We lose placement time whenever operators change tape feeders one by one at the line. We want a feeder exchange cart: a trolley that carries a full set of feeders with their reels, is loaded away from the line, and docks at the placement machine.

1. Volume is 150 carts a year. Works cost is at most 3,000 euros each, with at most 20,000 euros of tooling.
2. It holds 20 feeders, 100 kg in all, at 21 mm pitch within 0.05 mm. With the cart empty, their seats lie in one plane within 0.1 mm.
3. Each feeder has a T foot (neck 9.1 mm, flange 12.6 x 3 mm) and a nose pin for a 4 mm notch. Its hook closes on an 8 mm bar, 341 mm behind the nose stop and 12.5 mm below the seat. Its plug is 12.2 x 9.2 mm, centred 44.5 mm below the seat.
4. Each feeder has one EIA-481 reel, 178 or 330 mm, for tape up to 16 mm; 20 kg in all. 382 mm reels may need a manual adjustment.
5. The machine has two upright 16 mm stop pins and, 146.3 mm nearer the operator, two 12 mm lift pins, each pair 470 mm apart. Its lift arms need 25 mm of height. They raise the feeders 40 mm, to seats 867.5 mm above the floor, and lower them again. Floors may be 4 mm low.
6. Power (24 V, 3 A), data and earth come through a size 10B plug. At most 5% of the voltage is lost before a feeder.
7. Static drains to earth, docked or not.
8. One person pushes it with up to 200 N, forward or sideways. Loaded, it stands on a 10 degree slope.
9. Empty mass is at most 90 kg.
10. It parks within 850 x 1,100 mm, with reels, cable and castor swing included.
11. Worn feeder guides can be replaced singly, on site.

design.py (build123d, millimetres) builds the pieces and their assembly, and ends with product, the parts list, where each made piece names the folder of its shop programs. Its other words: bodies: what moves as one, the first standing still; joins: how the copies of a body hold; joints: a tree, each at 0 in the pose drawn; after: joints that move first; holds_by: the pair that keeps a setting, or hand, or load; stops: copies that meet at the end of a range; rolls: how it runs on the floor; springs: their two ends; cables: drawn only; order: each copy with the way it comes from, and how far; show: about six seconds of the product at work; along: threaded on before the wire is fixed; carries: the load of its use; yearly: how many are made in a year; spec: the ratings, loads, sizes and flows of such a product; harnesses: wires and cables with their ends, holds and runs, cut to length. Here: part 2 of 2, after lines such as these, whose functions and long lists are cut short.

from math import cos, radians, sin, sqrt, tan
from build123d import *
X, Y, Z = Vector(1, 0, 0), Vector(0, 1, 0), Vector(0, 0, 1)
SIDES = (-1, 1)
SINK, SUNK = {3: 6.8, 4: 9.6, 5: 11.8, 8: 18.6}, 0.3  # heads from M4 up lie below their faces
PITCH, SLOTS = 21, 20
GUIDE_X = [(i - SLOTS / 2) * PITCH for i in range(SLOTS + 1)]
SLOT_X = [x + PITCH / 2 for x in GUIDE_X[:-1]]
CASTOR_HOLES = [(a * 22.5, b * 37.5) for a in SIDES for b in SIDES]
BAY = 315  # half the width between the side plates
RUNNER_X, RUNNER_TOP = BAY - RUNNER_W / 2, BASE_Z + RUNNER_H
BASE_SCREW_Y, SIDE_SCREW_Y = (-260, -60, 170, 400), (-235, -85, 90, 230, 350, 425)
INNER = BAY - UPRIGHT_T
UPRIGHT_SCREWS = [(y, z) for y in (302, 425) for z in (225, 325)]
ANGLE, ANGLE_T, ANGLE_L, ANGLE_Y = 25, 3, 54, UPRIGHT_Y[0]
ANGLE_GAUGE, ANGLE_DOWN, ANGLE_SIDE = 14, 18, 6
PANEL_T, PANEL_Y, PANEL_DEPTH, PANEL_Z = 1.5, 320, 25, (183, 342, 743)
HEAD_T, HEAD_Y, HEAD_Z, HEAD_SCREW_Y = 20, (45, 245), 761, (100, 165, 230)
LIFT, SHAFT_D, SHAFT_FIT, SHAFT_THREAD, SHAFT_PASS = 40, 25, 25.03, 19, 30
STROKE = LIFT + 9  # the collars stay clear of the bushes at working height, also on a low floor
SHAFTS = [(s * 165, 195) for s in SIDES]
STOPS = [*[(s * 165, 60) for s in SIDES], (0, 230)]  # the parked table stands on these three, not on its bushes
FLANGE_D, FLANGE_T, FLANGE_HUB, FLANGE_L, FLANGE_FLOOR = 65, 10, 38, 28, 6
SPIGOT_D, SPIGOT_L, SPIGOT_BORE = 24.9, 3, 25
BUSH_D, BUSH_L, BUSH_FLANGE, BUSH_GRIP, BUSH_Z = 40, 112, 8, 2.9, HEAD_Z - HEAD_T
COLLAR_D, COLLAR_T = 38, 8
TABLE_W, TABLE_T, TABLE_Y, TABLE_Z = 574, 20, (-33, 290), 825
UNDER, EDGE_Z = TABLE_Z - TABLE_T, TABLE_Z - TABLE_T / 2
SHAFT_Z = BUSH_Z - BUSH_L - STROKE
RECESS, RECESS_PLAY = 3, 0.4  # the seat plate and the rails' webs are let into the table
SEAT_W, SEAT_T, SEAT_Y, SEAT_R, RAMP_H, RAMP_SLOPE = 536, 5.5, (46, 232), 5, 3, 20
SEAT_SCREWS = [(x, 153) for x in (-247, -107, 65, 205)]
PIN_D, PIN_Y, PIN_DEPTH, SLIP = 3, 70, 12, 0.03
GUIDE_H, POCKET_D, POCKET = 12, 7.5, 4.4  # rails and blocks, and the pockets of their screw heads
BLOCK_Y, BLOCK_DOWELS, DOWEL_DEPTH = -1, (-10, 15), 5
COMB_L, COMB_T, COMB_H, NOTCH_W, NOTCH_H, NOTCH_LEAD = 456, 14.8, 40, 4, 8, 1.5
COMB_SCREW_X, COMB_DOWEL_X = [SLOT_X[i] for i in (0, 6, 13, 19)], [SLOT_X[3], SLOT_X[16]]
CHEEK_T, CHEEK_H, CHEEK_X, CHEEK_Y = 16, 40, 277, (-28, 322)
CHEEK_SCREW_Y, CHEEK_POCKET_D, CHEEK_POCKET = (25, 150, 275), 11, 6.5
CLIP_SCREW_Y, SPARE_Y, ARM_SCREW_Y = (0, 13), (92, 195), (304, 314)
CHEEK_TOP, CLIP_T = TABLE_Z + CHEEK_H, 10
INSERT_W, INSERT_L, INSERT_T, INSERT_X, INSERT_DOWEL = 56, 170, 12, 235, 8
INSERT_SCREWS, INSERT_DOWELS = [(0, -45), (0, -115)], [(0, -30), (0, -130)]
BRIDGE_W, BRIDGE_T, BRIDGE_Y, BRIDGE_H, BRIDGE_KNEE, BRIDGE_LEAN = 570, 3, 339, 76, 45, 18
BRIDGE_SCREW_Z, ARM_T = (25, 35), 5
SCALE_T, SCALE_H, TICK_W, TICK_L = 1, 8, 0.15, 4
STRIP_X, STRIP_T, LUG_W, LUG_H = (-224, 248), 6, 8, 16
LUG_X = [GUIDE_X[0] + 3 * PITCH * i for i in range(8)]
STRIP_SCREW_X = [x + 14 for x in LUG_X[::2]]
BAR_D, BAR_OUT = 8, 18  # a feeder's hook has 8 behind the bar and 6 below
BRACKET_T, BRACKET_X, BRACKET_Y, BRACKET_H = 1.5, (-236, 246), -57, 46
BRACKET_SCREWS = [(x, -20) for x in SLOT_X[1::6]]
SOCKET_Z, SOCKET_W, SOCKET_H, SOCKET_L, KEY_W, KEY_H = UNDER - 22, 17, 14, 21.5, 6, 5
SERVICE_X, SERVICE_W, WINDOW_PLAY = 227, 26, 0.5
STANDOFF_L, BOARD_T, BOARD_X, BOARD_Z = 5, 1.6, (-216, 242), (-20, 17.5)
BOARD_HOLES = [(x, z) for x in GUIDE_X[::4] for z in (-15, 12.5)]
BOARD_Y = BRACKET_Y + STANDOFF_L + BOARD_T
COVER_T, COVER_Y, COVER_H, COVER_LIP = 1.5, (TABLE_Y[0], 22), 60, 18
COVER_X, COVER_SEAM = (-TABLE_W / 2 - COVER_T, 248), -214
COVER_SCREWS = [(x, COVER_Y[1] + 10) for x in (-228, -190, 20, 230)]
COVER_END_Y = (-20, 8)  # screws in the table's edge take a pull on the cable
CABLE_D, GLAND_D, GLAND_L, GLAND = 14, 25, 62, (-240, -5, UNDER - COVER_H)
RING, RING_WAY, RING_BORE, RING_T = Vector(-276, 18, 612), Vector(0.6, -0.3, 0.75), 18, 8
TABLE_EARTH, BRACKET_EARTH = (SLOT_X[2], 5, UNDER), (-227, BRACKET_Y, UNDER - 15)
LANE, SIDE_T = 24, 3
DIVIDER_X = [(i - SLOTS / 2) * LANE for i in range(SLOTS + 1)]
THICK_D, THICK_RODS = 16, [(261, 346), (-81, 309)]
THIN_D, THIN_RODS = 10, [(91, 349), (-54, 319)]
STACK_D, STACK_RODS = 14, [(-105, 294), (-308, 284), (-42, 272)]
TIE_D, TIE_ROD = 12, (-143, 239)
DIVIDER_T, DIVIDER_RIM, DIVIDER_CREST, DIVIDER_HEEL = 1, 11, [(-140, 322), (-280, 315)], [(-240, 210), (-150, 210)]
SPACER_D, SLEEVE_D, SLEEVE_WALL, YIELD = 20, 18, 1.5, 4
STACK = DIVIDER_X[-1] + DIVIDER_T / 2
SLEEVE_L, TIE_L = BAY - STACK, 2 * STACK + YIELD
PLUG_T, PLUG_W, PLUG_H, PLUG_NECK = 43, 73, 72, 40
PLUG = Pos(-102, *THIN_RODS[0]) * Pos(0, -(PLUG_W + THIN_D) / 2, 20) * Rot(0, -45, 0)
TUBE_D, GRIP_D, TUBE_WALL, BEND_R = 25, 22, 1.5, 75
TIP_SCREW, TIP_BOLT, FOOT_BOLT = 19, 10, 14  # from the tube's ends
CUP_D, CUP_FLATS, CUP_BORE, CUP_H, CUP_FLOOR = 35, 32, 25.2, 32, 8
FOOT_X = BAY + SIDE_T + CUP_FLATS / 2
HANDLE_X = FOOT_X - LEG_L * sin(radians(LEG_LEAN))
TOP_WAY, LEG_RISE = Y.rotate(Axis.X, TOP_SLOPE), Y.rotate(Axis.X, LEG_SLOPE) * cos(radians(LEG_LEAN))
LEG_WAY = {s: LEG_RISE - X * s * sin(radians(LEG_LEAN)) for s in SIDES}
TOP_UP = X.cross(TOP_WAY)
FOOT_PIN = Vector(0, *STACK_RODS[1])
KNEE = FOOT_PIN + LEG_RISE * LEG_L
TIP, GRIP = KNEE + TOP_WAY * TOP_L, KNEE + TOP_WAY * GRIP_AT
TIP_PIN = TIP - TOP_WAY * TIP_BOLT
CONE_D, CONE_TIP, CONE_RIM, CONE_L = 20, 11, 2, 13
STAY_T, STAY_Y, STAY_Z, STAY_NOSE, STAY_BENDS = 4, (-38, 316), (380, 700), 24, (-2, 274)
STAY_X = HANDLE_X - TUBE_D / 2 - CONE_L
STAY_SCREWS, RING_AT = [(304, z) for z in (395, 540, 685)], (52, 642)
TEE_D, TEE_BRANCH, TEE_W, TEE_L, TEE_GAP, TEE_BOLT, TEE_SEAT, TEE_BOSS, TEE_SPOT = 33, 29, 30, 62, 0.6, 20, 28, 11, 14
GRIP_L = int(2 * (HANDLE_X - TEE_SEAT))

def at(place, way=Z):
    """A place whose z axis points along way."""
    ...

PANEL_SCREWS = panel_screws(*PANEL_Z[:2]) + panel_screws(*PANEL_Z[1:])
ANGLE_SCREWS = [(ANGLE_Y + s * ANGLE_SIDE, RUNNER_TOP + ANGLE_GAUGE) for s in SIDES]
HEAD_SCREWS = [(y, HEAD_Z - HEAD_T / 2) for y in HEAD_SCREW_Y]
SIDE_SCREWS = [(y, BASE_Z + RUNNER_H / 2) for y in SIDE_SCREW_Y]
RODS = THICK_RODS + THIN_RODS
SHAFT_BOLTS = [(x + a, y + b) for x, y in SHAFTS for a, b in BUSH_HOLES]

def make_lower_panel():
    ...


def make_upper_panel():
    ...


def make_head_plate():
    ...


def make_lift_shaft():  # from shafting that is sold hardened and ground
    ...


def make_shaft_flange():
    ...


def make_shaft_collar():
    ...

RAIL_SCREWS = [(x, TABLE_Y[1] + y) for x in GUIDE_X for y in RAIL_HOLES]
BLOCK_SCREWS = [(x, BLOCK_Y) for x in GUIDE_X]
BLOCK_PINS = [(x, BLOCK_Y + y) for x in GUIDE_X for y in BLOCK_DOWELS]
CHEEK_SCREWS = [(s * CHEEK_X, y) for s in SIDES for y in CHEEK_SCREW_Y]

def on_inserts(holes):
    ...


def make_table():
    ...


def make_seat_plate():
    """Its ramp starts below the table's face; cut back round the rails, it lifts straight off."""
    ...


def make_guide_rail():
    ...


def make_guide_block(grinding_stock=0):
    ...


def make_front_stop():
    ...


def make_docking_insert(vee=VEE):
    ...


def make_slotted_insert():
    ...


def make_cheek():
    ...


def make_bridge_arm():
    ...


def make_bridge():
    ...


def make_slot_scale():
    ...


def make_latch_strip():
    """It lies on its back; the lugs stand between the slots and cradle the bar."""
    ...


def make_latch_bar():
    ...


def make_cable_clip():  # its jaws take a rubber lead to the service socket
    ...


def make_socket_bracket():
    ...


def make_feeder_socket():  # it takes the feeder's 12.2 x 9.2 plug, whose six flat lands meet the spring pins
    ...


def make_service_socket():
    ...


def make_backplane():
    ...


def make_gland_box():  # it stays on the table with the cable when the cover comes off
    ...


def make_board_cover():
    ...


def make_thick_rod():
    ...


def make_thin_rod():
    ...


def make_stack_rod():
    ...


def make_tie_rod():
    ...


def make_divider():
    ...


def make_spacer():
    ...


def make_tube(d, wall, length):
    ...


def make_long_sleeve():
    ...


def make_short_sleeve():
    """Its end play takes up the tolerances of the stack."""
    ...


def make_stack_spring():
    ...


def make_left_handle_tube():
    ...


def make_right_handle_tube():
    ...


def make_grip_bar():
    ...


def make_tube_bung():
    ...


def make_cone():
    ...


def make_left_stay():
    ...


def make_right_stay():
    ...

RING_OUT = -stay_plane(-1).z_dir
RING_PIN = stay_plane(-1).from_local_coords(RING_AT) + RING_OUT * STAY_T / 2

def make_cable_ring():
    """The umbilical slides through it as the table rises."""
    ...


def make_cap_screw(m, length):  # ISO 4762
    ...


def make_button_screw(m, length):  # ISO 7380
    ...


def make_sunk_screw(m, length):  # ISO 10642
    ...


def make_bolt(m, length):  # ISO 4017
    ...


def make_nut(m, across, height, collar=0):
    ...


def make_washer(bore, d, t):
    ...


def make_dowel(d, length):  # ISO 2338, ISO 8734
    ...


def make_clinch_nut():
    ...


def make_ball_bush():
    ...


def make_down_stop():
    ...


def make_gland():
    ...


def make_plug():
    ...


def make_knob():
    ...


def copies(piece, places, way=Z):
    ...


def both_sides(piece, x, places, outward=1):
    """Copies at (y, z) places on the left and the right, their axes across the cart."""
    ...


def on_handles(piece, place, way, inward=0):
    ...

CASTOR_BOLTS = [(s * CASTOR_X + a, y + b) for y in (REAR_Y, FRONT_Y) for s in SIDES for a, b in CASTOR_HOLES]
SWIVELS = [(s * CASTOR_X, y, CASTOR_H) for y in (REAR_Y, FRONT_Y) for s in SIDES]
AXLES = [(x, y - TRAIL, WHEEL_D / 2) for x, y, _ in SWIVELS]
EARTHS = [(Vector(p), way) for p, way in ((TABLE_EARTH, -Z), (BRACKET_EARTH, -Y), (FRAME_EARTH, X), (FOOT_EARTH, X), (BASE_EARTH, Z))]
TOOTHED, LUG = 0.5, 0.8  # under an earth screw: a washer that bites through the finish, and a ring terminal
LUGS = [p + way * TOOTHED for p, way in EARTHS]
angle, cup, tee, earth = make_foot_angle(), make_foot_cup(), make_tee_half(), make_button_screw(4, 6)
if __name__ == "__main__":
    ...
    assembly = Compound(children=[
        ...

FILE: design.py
        *both_sides(make_button_screw(6, 10), BAY + SIDE_T, UPRIGHT_SCREWS),  # Upright screw
        *[Pos(s * INNER, ANGLE_Y, RUNNER_TOP) * Rot(0, 0, 90 + 90 * s) * angle for s in SIDES],  # Foot angle
        *copies(make_cap_screw(5, 16), [(s * RUNNER_X, ANGLE_Y + k * ANGLE_DOWN, RUNNER_TOP + ANGLE_T) for s in SIDES for k in SIDES]),  # Foot screw
        *both_sides(make_cap_screw(5, 8), INNER - ANGLE_T, ANGLE_SCREWS, -1),  # Angle screw
        Pos(0, PANEL_Y, sum(PANEL_Z[:2]) / 2) * Rot(-90, 0, 0) * make_lower_panel(),  # Lower panel-1
        Pos(0, PANEL_Y, sum(PANEL_Z[1:]) / 2) * Rot(-90, 0, 0) * make_upper_panel(),  # Upper panel-1
        *both_sides(make_button_screw(4, 6), INNER - PANEL_T, PANEL_SCREWS, -1),  # Panel screw
        Pos(0, 0, HEAD_Z) * make_head_plate(),  # Head plate-1
        *both_sides(make_cap_screw(8, 25), BAY, HEAD_SCREWS),  # Head screw
        *copies(make_ball_bush(), [(*p, BUSH_Z) for p in SHAFTS], -Z),  # Ball bush
        *copies(make_cap_screw(5, 12), [(*p, BUSH_Z - BUSH_GRIP) for p in SHAFT_BOLTS], -Z),  # Bush screw
        *copies(make_down_stop(), [(*p, UNDER) for p in STOPS]),  # Down stop
        *copies(make_nut(10, 16, 8.4), [(*p, HEAD_Z) for p in STOPS]),  # Lock nut
        *copies(make_lift_shaft(), [(*p, SHAFT_Z) for p in SHAFTS]),  # Lift shaft
        *copies(make_shaft_flange(), [(*p, UNDER) for p in SHAFTS], -Z),  # Shaft flange
        *copies(make_sunk_screw(8, 25), [(*p, UNDER + SPIGOT_L - SUNK) for p in SHAFTS]),  # Shaft screw
        *copies(make_cap_screw(6, 20), [(*p, UNDER - FLANGE_T) for p in SHAFT_BOLTS], -Z),  # Flange screw
        *copies(make_shaft_collar(), [(*p, SHAFT_Z) for p in SHAFTS], -Z),  # Shaft collar
        *copies(make_cap_screw(8, 20), [(*p, SHAFT_Z - COLLAR_T) for p in SHAFTS], -Z),  # Collar screw
        Pos(0, 0, TABLE_Z) * make_table(),  # Table-1
        Pos(0, 0, TABLE_Z - RECESS) * make_seat_plate(),  # Seat plate-1
        *copies(make_sunk_screw(4, 12), [(*p, TABLE_Z - RECESS + SEAT_T - SUNK) for p in SEAT_SCREWS]),  # Seat screw
        *copies(make_dowel(PIN_D, 24), [(x, PIN_Y, TABLE_Z - PIN_DEPTH) for x in GUIDE_X]),  # Locating pin
        *copies(make_dowel(PIN_D, 10), [(*p, TABLE_Z - DOWEL_DEPTH - 1) for p in BLOCK_PINS]),  # Block dowel
        *copies(make_guide_block(), [(x, BLOCK_Y, TABLE_Z) for x in GUIDE_X]),  # Guide block
        *copies(make_guide_rail(), [(x, TABLE_Y[1], TABLE_Z) for x in GUIDE_X]),  # Guide rail
        *copies(make_cap_screw(4, 16), [(*p, TABLE_Z + GUIDE_H - POCKET) for p in BLOCK_SCREWS]),  # Guide screw
        *copies(make_cap_screw(4, 20), [(*p, TABLE_Z + GUIDE_H - POCKET) for p in RAIL_SCREWS]),  # Rail screw
        Pos(0, TABLE_Y[1], UNDER) * make_front_stop(),  # Front stop-1
        *copies(make_cap_screw(5, 25), [(x, TABLE_Y[1] + COMB_T, EDGE_Z) for x in COMB_SCREW_X], Y),  # Front screw
        *copies(make_dowel(INSERT_DOWEL, 20), [(x, TABLE_Y[1] - 10, EDGE_Z) for x in COMB_DOWEL_X], Y),  # Front dowel
        Pos(-INSERT_X, TABLE_Y[1], UNDER - INSERT_T) * make_docking_insert(),  # Docking insert-1
        Pos(INSERT_X, TABLE_Y[1], UNDER - INSERT_T) * make_slotted_insert(),  # Slotted insert-1
        *copies(make_dowel(INSERT_DOWEL, 20), [(*p, UNDER - 10) for p in on_inserts(INSERT_DOWELS)]),  # Docking dowel
        *copies(make_cap_screw(6, 16), [(*p, UNDER - INSERT_T + CHEEK_POCKET) for p in on_inserts(INSERT_SCREWS)], -Z),  # Docking screw
        *copies(make_cheek(), [(s * CHEEK_X, 0, TABLE_Z) for s in SIDES]),  # Cheek
        *copies(make_cap_screw(6, 25), [(*p, UNDER + CHEEK_POCKET) for p in CHEEK_SCREWS], -Z),  # Cheek screw
        *copies(make_bridge_arm(), [(s * CHEEK_X, BRIDGE_Y, CHEEK_TOP) for s in SIDES]),  # Bridge arm
        *copies(make_cap_screw(4, 12), [(s * CHEEK_X, y, CHEEK_TOP + ARM_T) for s in SIDES for y in ARM_SCREW_Y]),  # Arm screw
        Pos(0, BRIDGE_Y, CHEEK_TOP) * make_bridge(),  # Bridge-1
        *copies(make_cap_screw(4, 8), [(s * CHEEK_X, BRIDGE_Y - BRIDGE_T / 2, CHEEK_TOP + z) for s in SIDES for z in BRIDGE_SCREW_Z], -Y),  # Bridge screw
        Pos(0, BRIDGE_Y - BRIDGE_LEAN - BRIDGE_T / 2, CHEEK_TOP + BRIDGE_H - SCALE_H / 2) * Rot(90, 0, 0) * make_slot_scale(),  # Slot scale-1
        Pos(CHEEK_X, 0, CHEEK_TOP) * make_cable_clip(),  # Cable clip-1
        *copies(make_washer(4.3, 12, 1), [(CHEEK_X, y, CHEEK_TOP + CLIP_T) for y in CLIP_SCREW_Y]),  # Clip washer
        *copies(make_cap_screw(4, 20), [(CHEEK_X, y, CHEEK_TOP + CLIP_T + 1) for y in CLIP_SCREW_Y]),  # Clip screw
        Pos(0, TABLE_Y[0], EDGE_Z) * Rot(90, 0, 0) * make_latch_strip(),  # Latch strip-1
        *copies(make_sunk_screw(5, 16), [(x, TABLE_Y[0] - STRIP_T + SUNK, EDGE_Z) for x in STRIP_SCREW_X], -Y),  # Strip screw
        Pos(0, TABLE_Y[0] - BAR_OUT, EDGE_Z) * Rot(90, 0, 0) * make_latch_bar(),  # Latch bar-1
        *copies(make_sunk_screw(3, 16), [(x, TABLE_Y[0] - BAR_OUT - BAR_D / 2, EDGE_Z) for x in LUG_X], -Y),  # Bar screw
        Pos(0, 0, UNDER) * make_socket_bracket(),  # Socket bracket-1
        *copies(make_button_screw(4, 10), [(*p, UNDER - BRACKET_T) for p in BRACKET_SCREWS], -Z),  # Bracket screw
        *copies(make_tube(4.2, 0.6, STANDOFF_L), [(x, BRACKET_Y, SOCKET_Z + z) for x, z in BOARD_HOLES], Y),  # Standoff
        *[Pos(x, BRACKET_Y + BRACKET_T, SOCKET_Z) * Rot(90, 0, 0) * socket for socket in [make_feeder_socket()] for x in SLOT_X],  # Feeder socket
        Pos(SERVICE_X, BRACKET_Y + BRACKET_T, SOCKET_Z) * Rot(90, 0, 0) * make_service_socket(),  # Service socket-1
        Pos(0, BOARD_Y, SOCKET_Z) * Rot(90, 0, 0) * make_backplane(),  # Backplane-1
        *copies(make_button_screw(3, 6), [(x, BOARD_Y, SOCKET_Z + z) for x, z in BOARD_HOLES], Y),  # Board screw
        Pos(0, 0, UNDER - COVER_H) * make_gland_box(),  # Gland box-1
        Pos(0, 0, UNDER - COVER_H) * make_board_cover(),  # Board cover-1
        *copies(make_button_screw(4, 10), [(*p, UNDER - COVER_T) for p in COVER_SCREWS], -Z),  # Cover screw
        *copies(make_button_screw(4, 10), [(COVER_X[0], y, EDGE_Z) for y in COVER_END_Y], -X),  # Cover end screw
        Pos(GLAND) * make_gland(),  # Gland-1
        Pos(GLAND) * Pos(0, 0, COVER_T) * make_nut(GLAND_D, 32, 5),  # Gland nut-1
        at(Vector(BRACKET_EARTH) + Y * BRACKET_T, Y) * make_clinch_nut(),  # Earth nut-1
        *[at(p, way) * make_washer(4.3, 8, TOOTHED) for p, way in EARTHS],  # Earth washer
        *[at(p + way * (TOOTHED + LUG), way) * earth for p, way in EARTHS],  # Earth screw
        PLUG * make_plug(),  # Plug-1
        *copies(make_thick_rod(), [(-BAY, *p) for p in THICK_RODS], X),  # Thick rod
        *copies(make_thin_rod(), [(-BAY, *p) for p in THIN_RODS], X),  # Thin rod
        *copies(make_stack_rod(), [(-BAY, *p) for p in STACK_RODS], X),  # Stack rod
        *both_sides(make_button_screw(5, 12), BAY + SIDE_T, RODS),  # Rod screw
        *both_sides(make_button_screw(6, 16), BAY + SIDE_T, STACK_RODS[::2]),  # Stack screw
        *copies(make_divider(), [(x, *TIE_ROD) for x in DIVIDER_X]),  # Divider
        *copies(make_spacer(), [(x + DIVIDER_T / 2, *p) for x in DIVIDER_X[:-1] for p in STACK_RODS], X),  # Spacer
        *copies(make_long_sleeve(), [(-BAY, *p) for p in STACK_RODS], X),  # Long sleeve
        *copies(make_short_sleeve(), [(STACK + YIELD / 2, *p) for p in STACK_RODS[1:]], X),  # Short sleeve
        at((STACK, *STACK_RODS[0]), X) * make_stack_spring(),  # Stack spring-1
        at((-TIE_L / 2, *TIE_ROD), X) * make_tie_rod(),  # Tie rod-1
        *both_sides(make_washer(5.3, 15, 1), TIE_L / 2, [TIE_ROD]),  # Tie washer
        *both_sides(make_button_screw(5, 12), TIE_L / 2 + 1, [TIE_ROD]),  # Tie screw
        Pos(KNEE - X * HANDLE_X) * make_left_handle_tube(),  # Left handle tube-1
        Pos(KNEE + X * HANDLE_X) * make_right_handle_tube(),  # Right handle tube-1
        *on_handles(make_tube_bung(), TIP, -TOP_WAY),  # Tube bung
        *on_handles(make_button_screw(3, 8), TIP - TOP_WAY * TIP_SCREW + TOP_UP * TUBE_D / 2, TOP_UP),  # Bung screw
        *[Plane(FOOT_PIN + X * s * FOOT_X, (leg.cross(X * s)).cross(leg), leg).offset(-CUP_FLOOR - FOOT_BOLT).location * cup for s, leg in LEG_WAY.items()],  # Foot cup
        at(FOOT_PIN - X * (FOOT_X + CUP_FLATS / 2), -X) * make_bolt(6, 50),  # Handle bolt-1
        at(FOOT_PIN + X * (FOOT_X + CUP_FLATS / 2), X) * make_knob(),  # Knob-1
        *both_sides(make_cone(), STAY_X + CONE_L, [(TIP_PIN.Y, TIP_PIN.Z)], -1),  # Cone
        Pos() * make_left_stay(),  # Left stay-1
        Pos() * make_right_stay(),  # Right stay-1
        *both_sides(make_cap_screw(6, 35), STAY_X - STAY_T, [(TIP_PIN.Y, TIP_PIN.Z)], -1),  # Cone screw
        *both_sides(make_cap_screw(6, 10), INNER - STAY_T, STAY_SCREWS, -1),  # Stay screw
        Pos(RING) * make_cable_ring(),  # Cable ring-1
        at(RING_PIN + RING_OUT * RING_T, RING_OUT) * make_button_screw(4, 12),  # Ring screw-1
        at(GRIP - X * GRIP_L / 2, X) * make_grip_bar(),  # Grip bar-1
        *[Plane(GRIP + X * s * HANDLE_X, x_dir=X * -s, z_dir=TOP_UP * k).location * tee for k in SIDES for s in SIDES],  # Tee half
        *on_handles(make_cap_screw(6, 30), GRIP + TOP_UP * TEE_BOSS, TOP_UP, TEE_BOLT),  # Tee screw
        *on_handles(make_nut(6, 10, 5.2, 1.8), GRIP - TOP_UP * TEE_BOSS, -TOP_UP, TEE_BOLT),  # Tee nut
    ])

STEEL, SHEET, ALLOY, INOX, ALU = "mild steel S235", "steel DC01", "alloy steel 42CrMo4", "stainless steel 304", "aluminium 6061-T6"
S355 = "structural steel S355"  # the cold-forming grade S355MC
BLACK, DARK, ANODISED, NITRIDED, BRIGHT, ZINC = "#101012 paint", "#4c4a55 paint", "#6c6d78 anodised", "steel", "stainless steel", "zinc steel"
MADE = {
    "Left channel": (STEEL, DARK), "Right channel": (STEEL, DARK), "Cross beam": (STEEL, DARK), "Runner": (ALU, "aluminium"),
    "Foot angle": (ALU, "aluminium"), "Upright": (ALU, "aluminium"), "Lower panel": (SHEET, BLACK), "Upper panel": (SHEET, BLACK),
    "Head plate": (ALU, "aluminium"), "Lift shaft": ("hardened shaft steel", "steel"), "Shaft collar": (STEEL, ZINC),
    "Table": (ALU, ANODISED), "Seat plate": ("steel C45", "steel"), "Guide rail": (ALLOY, NITRIDED), "Guide block": (ALLOY, NITRIDED),
    "Front stop": (ALLOY, NITRIDED), "Docking insert": (ALLOY, NITRIDED), "Cheek": (ALU, ANODISED), "Bridge arm": (S355, ZINC),
    "Bridge": (S355, BLACK), "Slot scale": ("aluminium 5052-H32", "aluminium"), "Latch strip": (STEEL, ZINC), "Latch bar": ("steel C45", "chrome"),
    "Cable clip": ("PA12", "black plastic"), "Socket bracket": (SHEET, ZINC), "Feeder socket": ("PBT-GF30 V0", "#d8d8d4 plastic"),
    "Service socket": ("PA12", "#8d8d96 plastic"), "Backplane": ("FR4", "green plastic"), "Board cover": (SHEET, BLACK),
    "Gland box": (SHEET, BLACK), "Shaft flange": (ALU, "aluminium"), "Slotted insert": (ALLOY, NITRIDED),
    "Side plate": (STEEL, BLACK), "Thick rod": (INOX, BRIGHT), "Thin rod": (INOX, BRIGHT), "Stack rod": (INOX, BRIGHT),
    "Tie rod": (ALU, "#4f9a28 anodised"), "Divider": (INOX, BRIGHT), "Spacer": ("PP ESD", "#555a74 plastic"),
    "Long sleeve": (INOX, BRIGHT), "Short sleeve": (INOX, BRIGHT), "Stack spring": (INOX, BRIGHT),  # its wire is spring-hard 302
    "Left handle tube": (INOX, BRIGHT), "Right handle tube": (INOX, BRIGHT), "Left stay": (STEEL, ZINC), "Right stay": (STEEL, ZINC),
    "Grip bar": (INOX, BRIGHT), "Tee half": ("cast steel", "#23252e paint"), "Tube bung": (ALU, "aluminium"),
    "Cone": (ALU, "aluminium"), "Foot cup": (ALU, "#4c4a5c anodised"), "Cable ring": ("PA12", "#1aa8e0 plastic")}
STANDARD = {
    "Castor bolt": "ISO4017 M8x20", "Castor nut": "ISO7040 M8", "Base screw": "ISO4762 M6x16", "Side screw": "ISO7380 M6x16",
    "Upright screw": "ISO7380 M6x10", "Foot screw": "ISO4762 M5x16", "Angle screw": "ISO4762 M5x8", "Panel screw": "ISO7380 M4x6",
    "Head screw": "ISO4762 M8x25", "Bush screw": "ISO4762 M5x12", "Lock nut": "ISO4032 M10", "Shaft screw": "ISO10642 M8x25",
    "Collar screw": "ISO4762 M8x20", "Seat screw": "ISO10642 M4x12", "Flange screw": "ISO4762 M6x20", "Rail screw": "ISO4762 M4x20",
    "Guide screw": "ISO4762 M4x16", "Front screw": "ISO4762 M5x25", "Docking screw": "ISO4762 M6x16",
    "Cheek screw": "ISO4762 M6x25", "Arm screw": "ISO4762 M4x12", "Bridge screw": "ISO4762 M4x8", "Clip screw": "ISO4762 M4x20",
    "Strip screw": "ISO10642 M5x16", "Bar screw": "ISO10642 M3x16", "Bracket screw": "ISO7380 M4x10", "Standoff": "STANDOFF M3x5",
    "Board screw": "ISO7380 M3x6", "Cover screw": "ISO7380 M4x10", "Earth nut": "CLINCH M4", "Earth screw": "ISO7380 M4x6",
    "Rod screw": "ISO7380 M5x12", "Tie screw": "ISO7380 M5x12", "Handle bolt": "ISO4017 M6x50", "Stack screw": "ISO7380 M6x16",
    "Cone screw": "ISO4762 M6x35", "Stay screw": "ISO4762 M6x10", "Tee screw": "ISO4762 M6x30", "Tee nut": "ISO7040 M6",
    "Ring screw": "ISO7380 M4x12", "Cover end screw": "ISO7380 M4x10"}
SWIVEL = "swivel castor 125 with brake, conductive tread, 100 kg"


def unit(name, material, finish, grams, *thread):
    """A bought unit; its thread is (male, d, pitch, from z, to z)."""
    threads = [{"male": male, "d": d, "pitch": pitch, "from": [0, 0, a], "to": [0, 0, b]} for male, d, pitch, a, b in thread]
    return {"bought": name, "material": material, "finish": finish, "grams": grams, "threads": threads}


def named(name, count=1, first=1):
    return [f"{name}-{first + i}" for i in range(count)]


def put(name, count, way, travel=50, first=1):
    return {"put": named(name, count, first), "from": list(way), "travel": travel}


def put_sides(name, each, outward=1, travel=40):
    return [put(name, each, X * -outward, travel), put(name, each, X * outward, travel, each + 1)]


def aside(name, steps, way, travel):
    return [{"group": name, "steps": steps}, {"put": ["@" + name], "from": list(way), "travel": travel}]


def earth_steps(i):
    return [put(name, 1, EARTHS[i][1], first=i + 1) for name in ("Earth washer", "Earth screw")]


def members(steps):
    return [c for step in steps for c in (members(step["steps"]) if "group" in step else step["put"]) if c[0] != "@"]


GUIDES, ROWS = len(GUIDE_X), len(STACK_RODS)
STACK_STEPS = [
    put("Stack rod", ROWS, Z), put("Long sleeve", ROWS, -X, 80), put("Divider", 1, X, 2 * BAY),
    *[step for i in range(SLOTS) for step in (put("Spacer", ROWS, X, 2 * BAY, ROWS * i + 1), put("Divider", 1, X, 2 * BAY, i + 2))],
    put("Tie rod", 1, X, 2 * BAY), *put_sides("Tie washer", 1), *put_sides("Tie screw", 1),
    put("Short sleeve", 2, X, 80), put("Stack spring", 1, X, 80)]
SOCKET_STEPS = [
    put("Socket bracket", 1, Z), put("Standoff", len(BOARD_HOLES), -Y), put("Earth nut", 1, Y), put("Feeder socket", SLOTS, Y, 80),
    put("Service socket", 1, Y, 80), put("Backplane", 1, Y, 60), put("Board screw", len(BOARD_HOLES), Y)]
SHAFT_STEPS = [put("Shaft flange", 2, Z), put("Lift shaft", 2, -Z), put("Shaft screw", 2, Z)]
GLAND_STEPS = [put("Gland box", 1, Z), put("Gland", 1, -Z), put("Gland nut", 1, Z, 90)]
TABLE_STEPS = [
    put("Table", 1, Z), put("Locating pin", GUIDES, Z), put("Block dowel", len(BLOCK_PINS), Z), put("Docking dowel", 4, -Z),
    put("Front dowel", 2, Y), put("Front stop", 1, Y), put("Front screw", 4, Y),
    put("Guide block", GUIDES, Z), put("Guide screw", GUIDES, Z), put("Guide rail", GUIDES, Z), put("Rail screw", len(RAIL_SCREWS), Z),
    put("Seat plate", 1, Z), put("Seat screw", 4, Z), *aside("shafts", SHAFT_STEPS, -Z, 50), put("Flange screw", len(SHAFT_BOLTS), -Z, 220),
    put("Docking insert", 1, -Z), put("Slotted insert", 1, -Z), put("Docking screw", 4, -Z), put("Cheek", 2, Z), put("Cheek screw", 6, -Z),
    put("Bridge arm", 2, Z), put("Arm screw", 4, Z), put("Bridge", 1, Z), put("Bridge screw", 4, -Y), put("Slot scale", 1, -Y),
    put("Cable clip", 1, Z), put("Clip washer", 2, Z), put("Clip screw", 2, Z),
    put("Latch strip", 1, -Y), put("Strip screw", 4, -Y), put("Latch bar", 1, -Y), put("Bar screw", len(LUG_X), -Y),
    *aside("sockets", SOCKET_STEPS, -Z, 60), put("Bracket screw", 4, -Z), *earth_steps(0), *earth_steps(1),
    *aside("gland", GLAND_STEPS, -Z, 90), put("Cover end screw", 2, -X), put("Cover screw", 1, -Z)]
COLLAR_STEPS = [put("Shaft collar", 2, -Z), put("Collar screw", 2, -Z)]
COVER_STEPS = [{"put": ["Board cover-1"], "path": [Z * -47, Y * -160, Z * 250]}, put("Cover screw", 3, -Z, first=2)]
WHEELS = [(copy.lower().replace("-", " "), copy, axle, f"fork {i + 1}")
          for i, (copy, axle) in enumerate(zip(named("Rear wheel", 2) + named("Front wheel", 2), AXLES))]
# Net, colour, mm2, amps and end; the bus is a twisted pair, whose screen ends in the plug's EMC gland
CORES = [("BUS_A", "white", 0.34, 0.1, "bus.1"), ("BUS_B", "brown", 0.34, 0.1, "bus.2"), ("PRESENT", "grey", 1, 0.1, "board.1"),
         ("PRESENT", "violet", 1, 0.1, "board.2"), ("GND", "blue", 1, 3, "board.3"), ("VIN", "red", 1, 3, "board.4"),
         ("PE", "green-yellow", 1, 0, "earth.1")]

product = {
    "name": "SMT feeder exchange cart, 20 slots",
    "yearly": 150,
    "pieces": {
        **{name: {"folder": name.lower().replace(" ", "_"), "material": m, "finish": f} for name, (m, f) in MADE.items()},
        **{name: {"bought": size, "finish": ZINC} for name, size in STANDARD.items()},
        "Bung screw": {"bought": "ISO7380 M3x8", "finish": "blackened steel"},
        "Block dowel": {"bought": "ISO2338 3x10", "finish": "steel"},
        **{name: {"bought": "ISO2338 8x20", "finish": "steel"} for name in ("Docking dowel", "Front dowel")},
        "Locating pin": unit("hardened dowel pin ISO 8734 3 x 24", "hardened steel", "steel", 1.3),
        "Earth washer": unit("serrated lock washer DIN 6798 A M4", "spring steel", ZINC, 0.15),
        "Clip washer": unit("large washer ISO 7093 M4", "steel", ZINC, 0.8),
        "Tie washer": unit("large washer ISO 7093 M5", "steel", ZINC, 1.5),
        "Swivel plate": unit(SWIVEL, "steel", ZINC, 250), "Swivel fork": unit(SWIVEL, "steel", ZINC, 400),
        "Rear wheel": unit(SWIVEL, "PA6", "dark grey plastic", 350),  # all wheels: conductive rubber on a nylon centre
        "Front wheel": unit(SWIVEL, "PA6", "dark grey plastic", 350),
        "Beam plug": unit("ribbed insert for square tube 40 x 40 x 3", "LDPE", "black plastic", 10),
        "Ball bush": unit("flanged linear ball bushing LMF25LUU", "steel", "steel", 540),
        "Down stop": unit("stop bolt M10x50 with urethane pad", "steel", ZINC, 45, (True, 10, 1.5, -13, -63)),
        "Gland": unit("cable gland M25 with spiral bend protector", "PA6", "#a9abae plastic", 28, (True, GLAND_D, 1.5, 0, 9)),
        "Gland nut": unit("gland lock nut M25", "PA6", "grey plastic", 3, (False, GLAND_D, 1.5, 0, 5)),
        "Plug": unit("heavy-duty hood plug, size 10B, 10 poles and earth, 16 A, with EMC gland", "aluminium", "#b9bcc6 paint", 280),
        "Knob": unit("star knob 25 with stud M6x50", "steel", "black plastic", 20, (True, 6, 1, 0, -50))},  # its head is nylon
    "bodies": {"frame": ["Left channel-1"], "table": members(TABLE_STEPS + COLLAR_STEPS + COVER_STEPS),
               **{f"fork {i}": [f"Swivel fork-{i}"] for i in (1, 2, 3, 4)}, **{body: [copy] for body, copy, _, _ in WHEELS}},
    "joins": [
        *[[beam, side + " channel-1", "weld"] for beam in named("Cross beam", 2) for side in ("Left", "Right")],  # MAG fillets, before coating
        *[[pin, "Table-1", "press"] for pin in named("Locating pin", GUIDES) + named("Block dowel", len(BLOCK_PINS))],
        *[[pin, "Table-1", "press"] for pin in named("Docking dowel", 4) + named("Front dowel", 2)],
        *[[nut, "Socket bracket-1", "press"] for nut in named("Standoff", len(BOARD_HOLES)) + named("Earth nut")],  # self-clinching
        *[[plug, f"Cross beam-{i % 2 + 1}", "press"] for i, plug in enumerate(named("Beam plug", 4))],  # they grip by ribs
        ["Slot scale-1", "Bridge-1", "glue"]],
    "joints": [
        # "load" is the placement machine: its arms, under both sides of the table, raise it, clamp it and let it down again
        {"name": "lift", "type": "slide", "on": "frame", "moves": "table", "at": [*SHAFTS[0], HEAD_Z], "axis": Z, "range": [0, STROKE], "holds_by": "load"},
        *[{"name": f"swivel {i + 1}", "type": "hinge", "on": "frame", "moves": f"fork {i + 1}", "at": p, "axis": Z} for i, p in enumerate(SWIVELS)],
        *[{"name": body, "type": "hinge", "on": on, "moves": body, "at": axle, "axis": X} for body, _, axle, on in WHEELS]],
    "stops": [{"joint": "lift", "at": 0, "between": ["Table-1", "Down stop-1"]},
              {"joint": "lift", "at": STROKE, "between": ["Shaft collar-1", "Ball bush-1"]}],
    "rolls": {"along": Y, "wheels": [[body, copy] for body, copy, _, _ in WHEELS]},
    "springs": [{"copy": "Stack spring-1", "from": ["frame", [STACK, *STACK_RODS[0]]], "to": ["frame", [BAY, *STACK_RODS[0]]]}],
    "harnesses": [
        {"name": "Umbilical", "after": "Plug-1",
         "ends": {"plug": {"on": "Plug-1", "drawn": "Plug-1", "by": "heavy-duty", "amps": 16, "at": (PLUG * Pos(0, 0, PLUG_NECK)).position, "out": PLUG.z_axis.direction},
                  "jacket": {"by": "strip", "body": "table", "at": Vector(GLAND) + Z * 15, "along": Z},
                  "board": {"board": "Backplane-1", "ref": "J22", "fitted_in_place": True},
                  "bus": {"board": "Backplane-1", "ref": "J23", "fitted_in_place": True},
                  "earth": {"on": "Earth screw-1", "by": "ring M4", "at": LUGS[0], "out": -X, "row": -Z}},
         "holds": {"gland": {"by": "Gland-1", "at": Vector(GLAND) - Z * 15, "along": Z}},
         "runs": [["plug", 865, [-165, 25, 475], [-190, -25, 580], [-228, -72, 678], [-280, -84, 718], [-335, -78, 712], [-378, -60, 672],
                   [-388, -34, 618], [-360, -2, 576], [-316, 22, 575], RING, [-246, -2, 657], "gland"],
                  ["gland", 30, "jacket"], ["jacket", 110, [-222, 5, 790], [-185, -8, 775], "board"], ["jacket", 100, [-220, 8, 795], "earth"],
                  {"via": ["jacket", 85, [-225, -8, 785], [-203, -18, 773], "bus"], "cover": "twisted"}],
         "cables": [{"kind": "5x1+2x0.34 hybrid cable with screened twisted pair", "d": CABLE_D, "finish": "#474b5e rubber", "from": "plug", "to": "jacket",
                     "cores": [[net, "PE" if net == "PE" else str(i), str(i), f"{colour} {mm2} mm2", amps]
                               for i, (net, colour, mm2, amps, _) in enumerate(CORES, 1)]}],
         "wires": [[net, f"jacket.{i}", end, f"{mm2} mm2 {colour}", amps] for i, (net, colour, mm2, amps, end) in enumerate(CORES, 1)]},
        {"name": "Static bonding lead",
         "ends": {"table": {"on": "Earth screw-2", "by": "ring M4", "at": LUGS[1], "out": -Z, "row": -Y},
                  "frame": {"on": "Earth screw-3", "by": "ring M4", "at": LUGS[2], "out": [0, -0.85, 0.5], "row": X}},
         "runs": [["table", 600, [-227, -52, 735], [-222, -10, 680], [-245, 70, 530], [-290, 230, 420], "frame"]],
         "wires": [["ESD", "table.1", "frame.1", "2.5 mm2 black flex"]]},
        # It leads on to the welded base; the conductive castors, the side plates and the reel rods bear on pads left bare of paint
        {"name": "Base bonding lead",
         "ends": {"frame": {"on": "Earth screw-4", "by": "ring M4", "at": LUGS[3], "out": -Z, "row": X},
                  "base": {"on": "Earth screw-5", "by": "ring M4", "at": LUGS[4], "out": -X, "row": Z}},
         "runs": [["frame", 110, "base"]],
         "wires": [["ESD", "frame.1", "base.1", "2.5 mm2 black flex"]]}],
    # Screws in tapped holes take thread locker, except the knob and the earth and cover screws; the tee screws take 4 N m.
    # The earth screws are tightened only when their ring terminals are on
    "order": [
        {"put": ["Left channel-1", "Right channel-1"]}, put("Cross beam", 2, Z), *put_sides("Beam plug", 2, travel=80),
        put("Runner", 2, Z), put("Base screw", 2 * len(BASE_SCREW_Y), -Z),
        *[{"put": [f"Swivel plate-{i}", f"Swivel fork-{i}", copy], "from": -Z, "travel": 50} for i, (_, copy, _, _) in enumerate(WHEELS, 1)],
        put("Castor bolt", len(CASTOR_BOLTS), Z),
        *[{"put": [nut for nut, (x, _) in zip(named("Castor nut", len(CASTOR_BOLTS)), CASTOR_HOLES * 4) if x * s > 0],
           "path": [Z * -13, X * s * 13, Z * -130]} for s in SIDES],
        put("Side plate", 1, -X), put("Side screw", len(SIDE_SCREWS), -X), put("Thick rod", 2, X), put("Thin rod", 2, X),
        *aside("dividers", STACK_STEPS, X, 600), put("Rod screw", len(RODS), -X), put("Side plate", 1, X, first=2),
        put("Side screw", len(SIDE_SCREWS), X, first=len(SIDE_SCREWS) + 1), put("Rod screw", len(RODS), X, first=len(RODS) + 1),
        *put_sides("Stack screw", 2),
        put("Upright", 2, Y, 200), put("Foot angle", 2, Z), put("Foot screw", 4, Z), *put_sides("Angle screw", 2, -1), *put_sides("Upright screw", 4),
        put("Left stay", 1, X), put("Right stay", 1, -X), *put_sides("Stay screw", len(STAY_SCREWS), -1),
        put("Cable ring", 1, RING_OUT), put("Ring screw", 1, RING_OUT),
        put("Lower panel", 1, Z, 620), put("Upper panel", 1, Y, 150), *put_sides("Panel screw", 4, -1),
        put("Head plate", 1, Z), *put_sides("Head screw", len(HEAD_SCREWS)),
        *aside("stops", [put("Down stop", len(STOPS), Z), put("Lock nut", len(STOPS), -Z)], Z, 50), *earth_steps(2), *earth_steps(3), *earth_steps(4),
        # The bushes go up the shafts of the seated table, which line them up before they are screwed fast
        *aside("table", TABLE_STEPS, Z, 220), put("Ball bush", 2, -Z, 165), put("Bush screw", len(SHAFT_BOLTS), -Z, 175), *COLLAR_STEPS,
        *aside("handle", [{"put": ["Left handle tube-1", "Right handle tube-1"]}, put("Tube bung", 2, TOP_WAY), put("Bung screw", 2, TOP_UP),
                          put("Foot cup", 1, -LEG_WAY[-1]), put("Foot cup", 1, -LEG_WAY[1], first=2),
                          put("Tee half", 2, -TOP_UP), put("Grip bar", 1, TOP_UP), put("Tee half", 2, TOP_UP, first=3),
                          put("Tee screw", 2, TOP_UP), put("Tee nut", 2, -TOP_UP)], -Y, 400),
        put("Handle bolt", 1, -X), put("Knob", 1, X), put("Cone", 2, Z, 30), *put_sides("Cone screw", 1, -1),
        put("Plug", 1, Z), *COVER_STEPS],
    "show": [*[{"move": {f"swivel {i}": turn for i in (1, 2, 3, 4)}, "seconds": 0.5} for turn in (30, 0)],
             {"move": {"roll": 250}, "seconds": 1.5}, {"move": {"lift": LIFT}, "seconds": 1.2},
             {"move": {"lift": 0}, "seconds": 1.2}, {"move": {"roll": 0}, "seconds": 1.5}],
    "carries": [{"on": ["Seat plate-1"], "newtons": 1000}, {"on": named("Stack rod", 2), "newtons": 200}],  # 20 feeders; 20 reels, which lie on the spacers
    # The watts pass through to the feeders
    "spec": {"volts": 24, "watts": 72, "range_c": [15, 35], "size": [730, 820, 940], "grams": 87300,
             "mates": [["Guide rail-1", "feeder T foot, pitch 21"], ["Latch bar-1", "feeder latch bar 8"], ["Feeder socket-1", "feeder plug 12.2 x 9.2"],
                       ["Docking insert-1", "docking vee 16, lift pin bore 12"], ["Slotted insert-1", "docking flat, lift pin slot 12"],
                       ["Divider-1", "EIA-481 cradle 178 and 330"]],
             "loads": [{"on": "Grip bar-1", "newtons": 200, "way": way, "at": GRIP} for way in (Y, X)]},
}
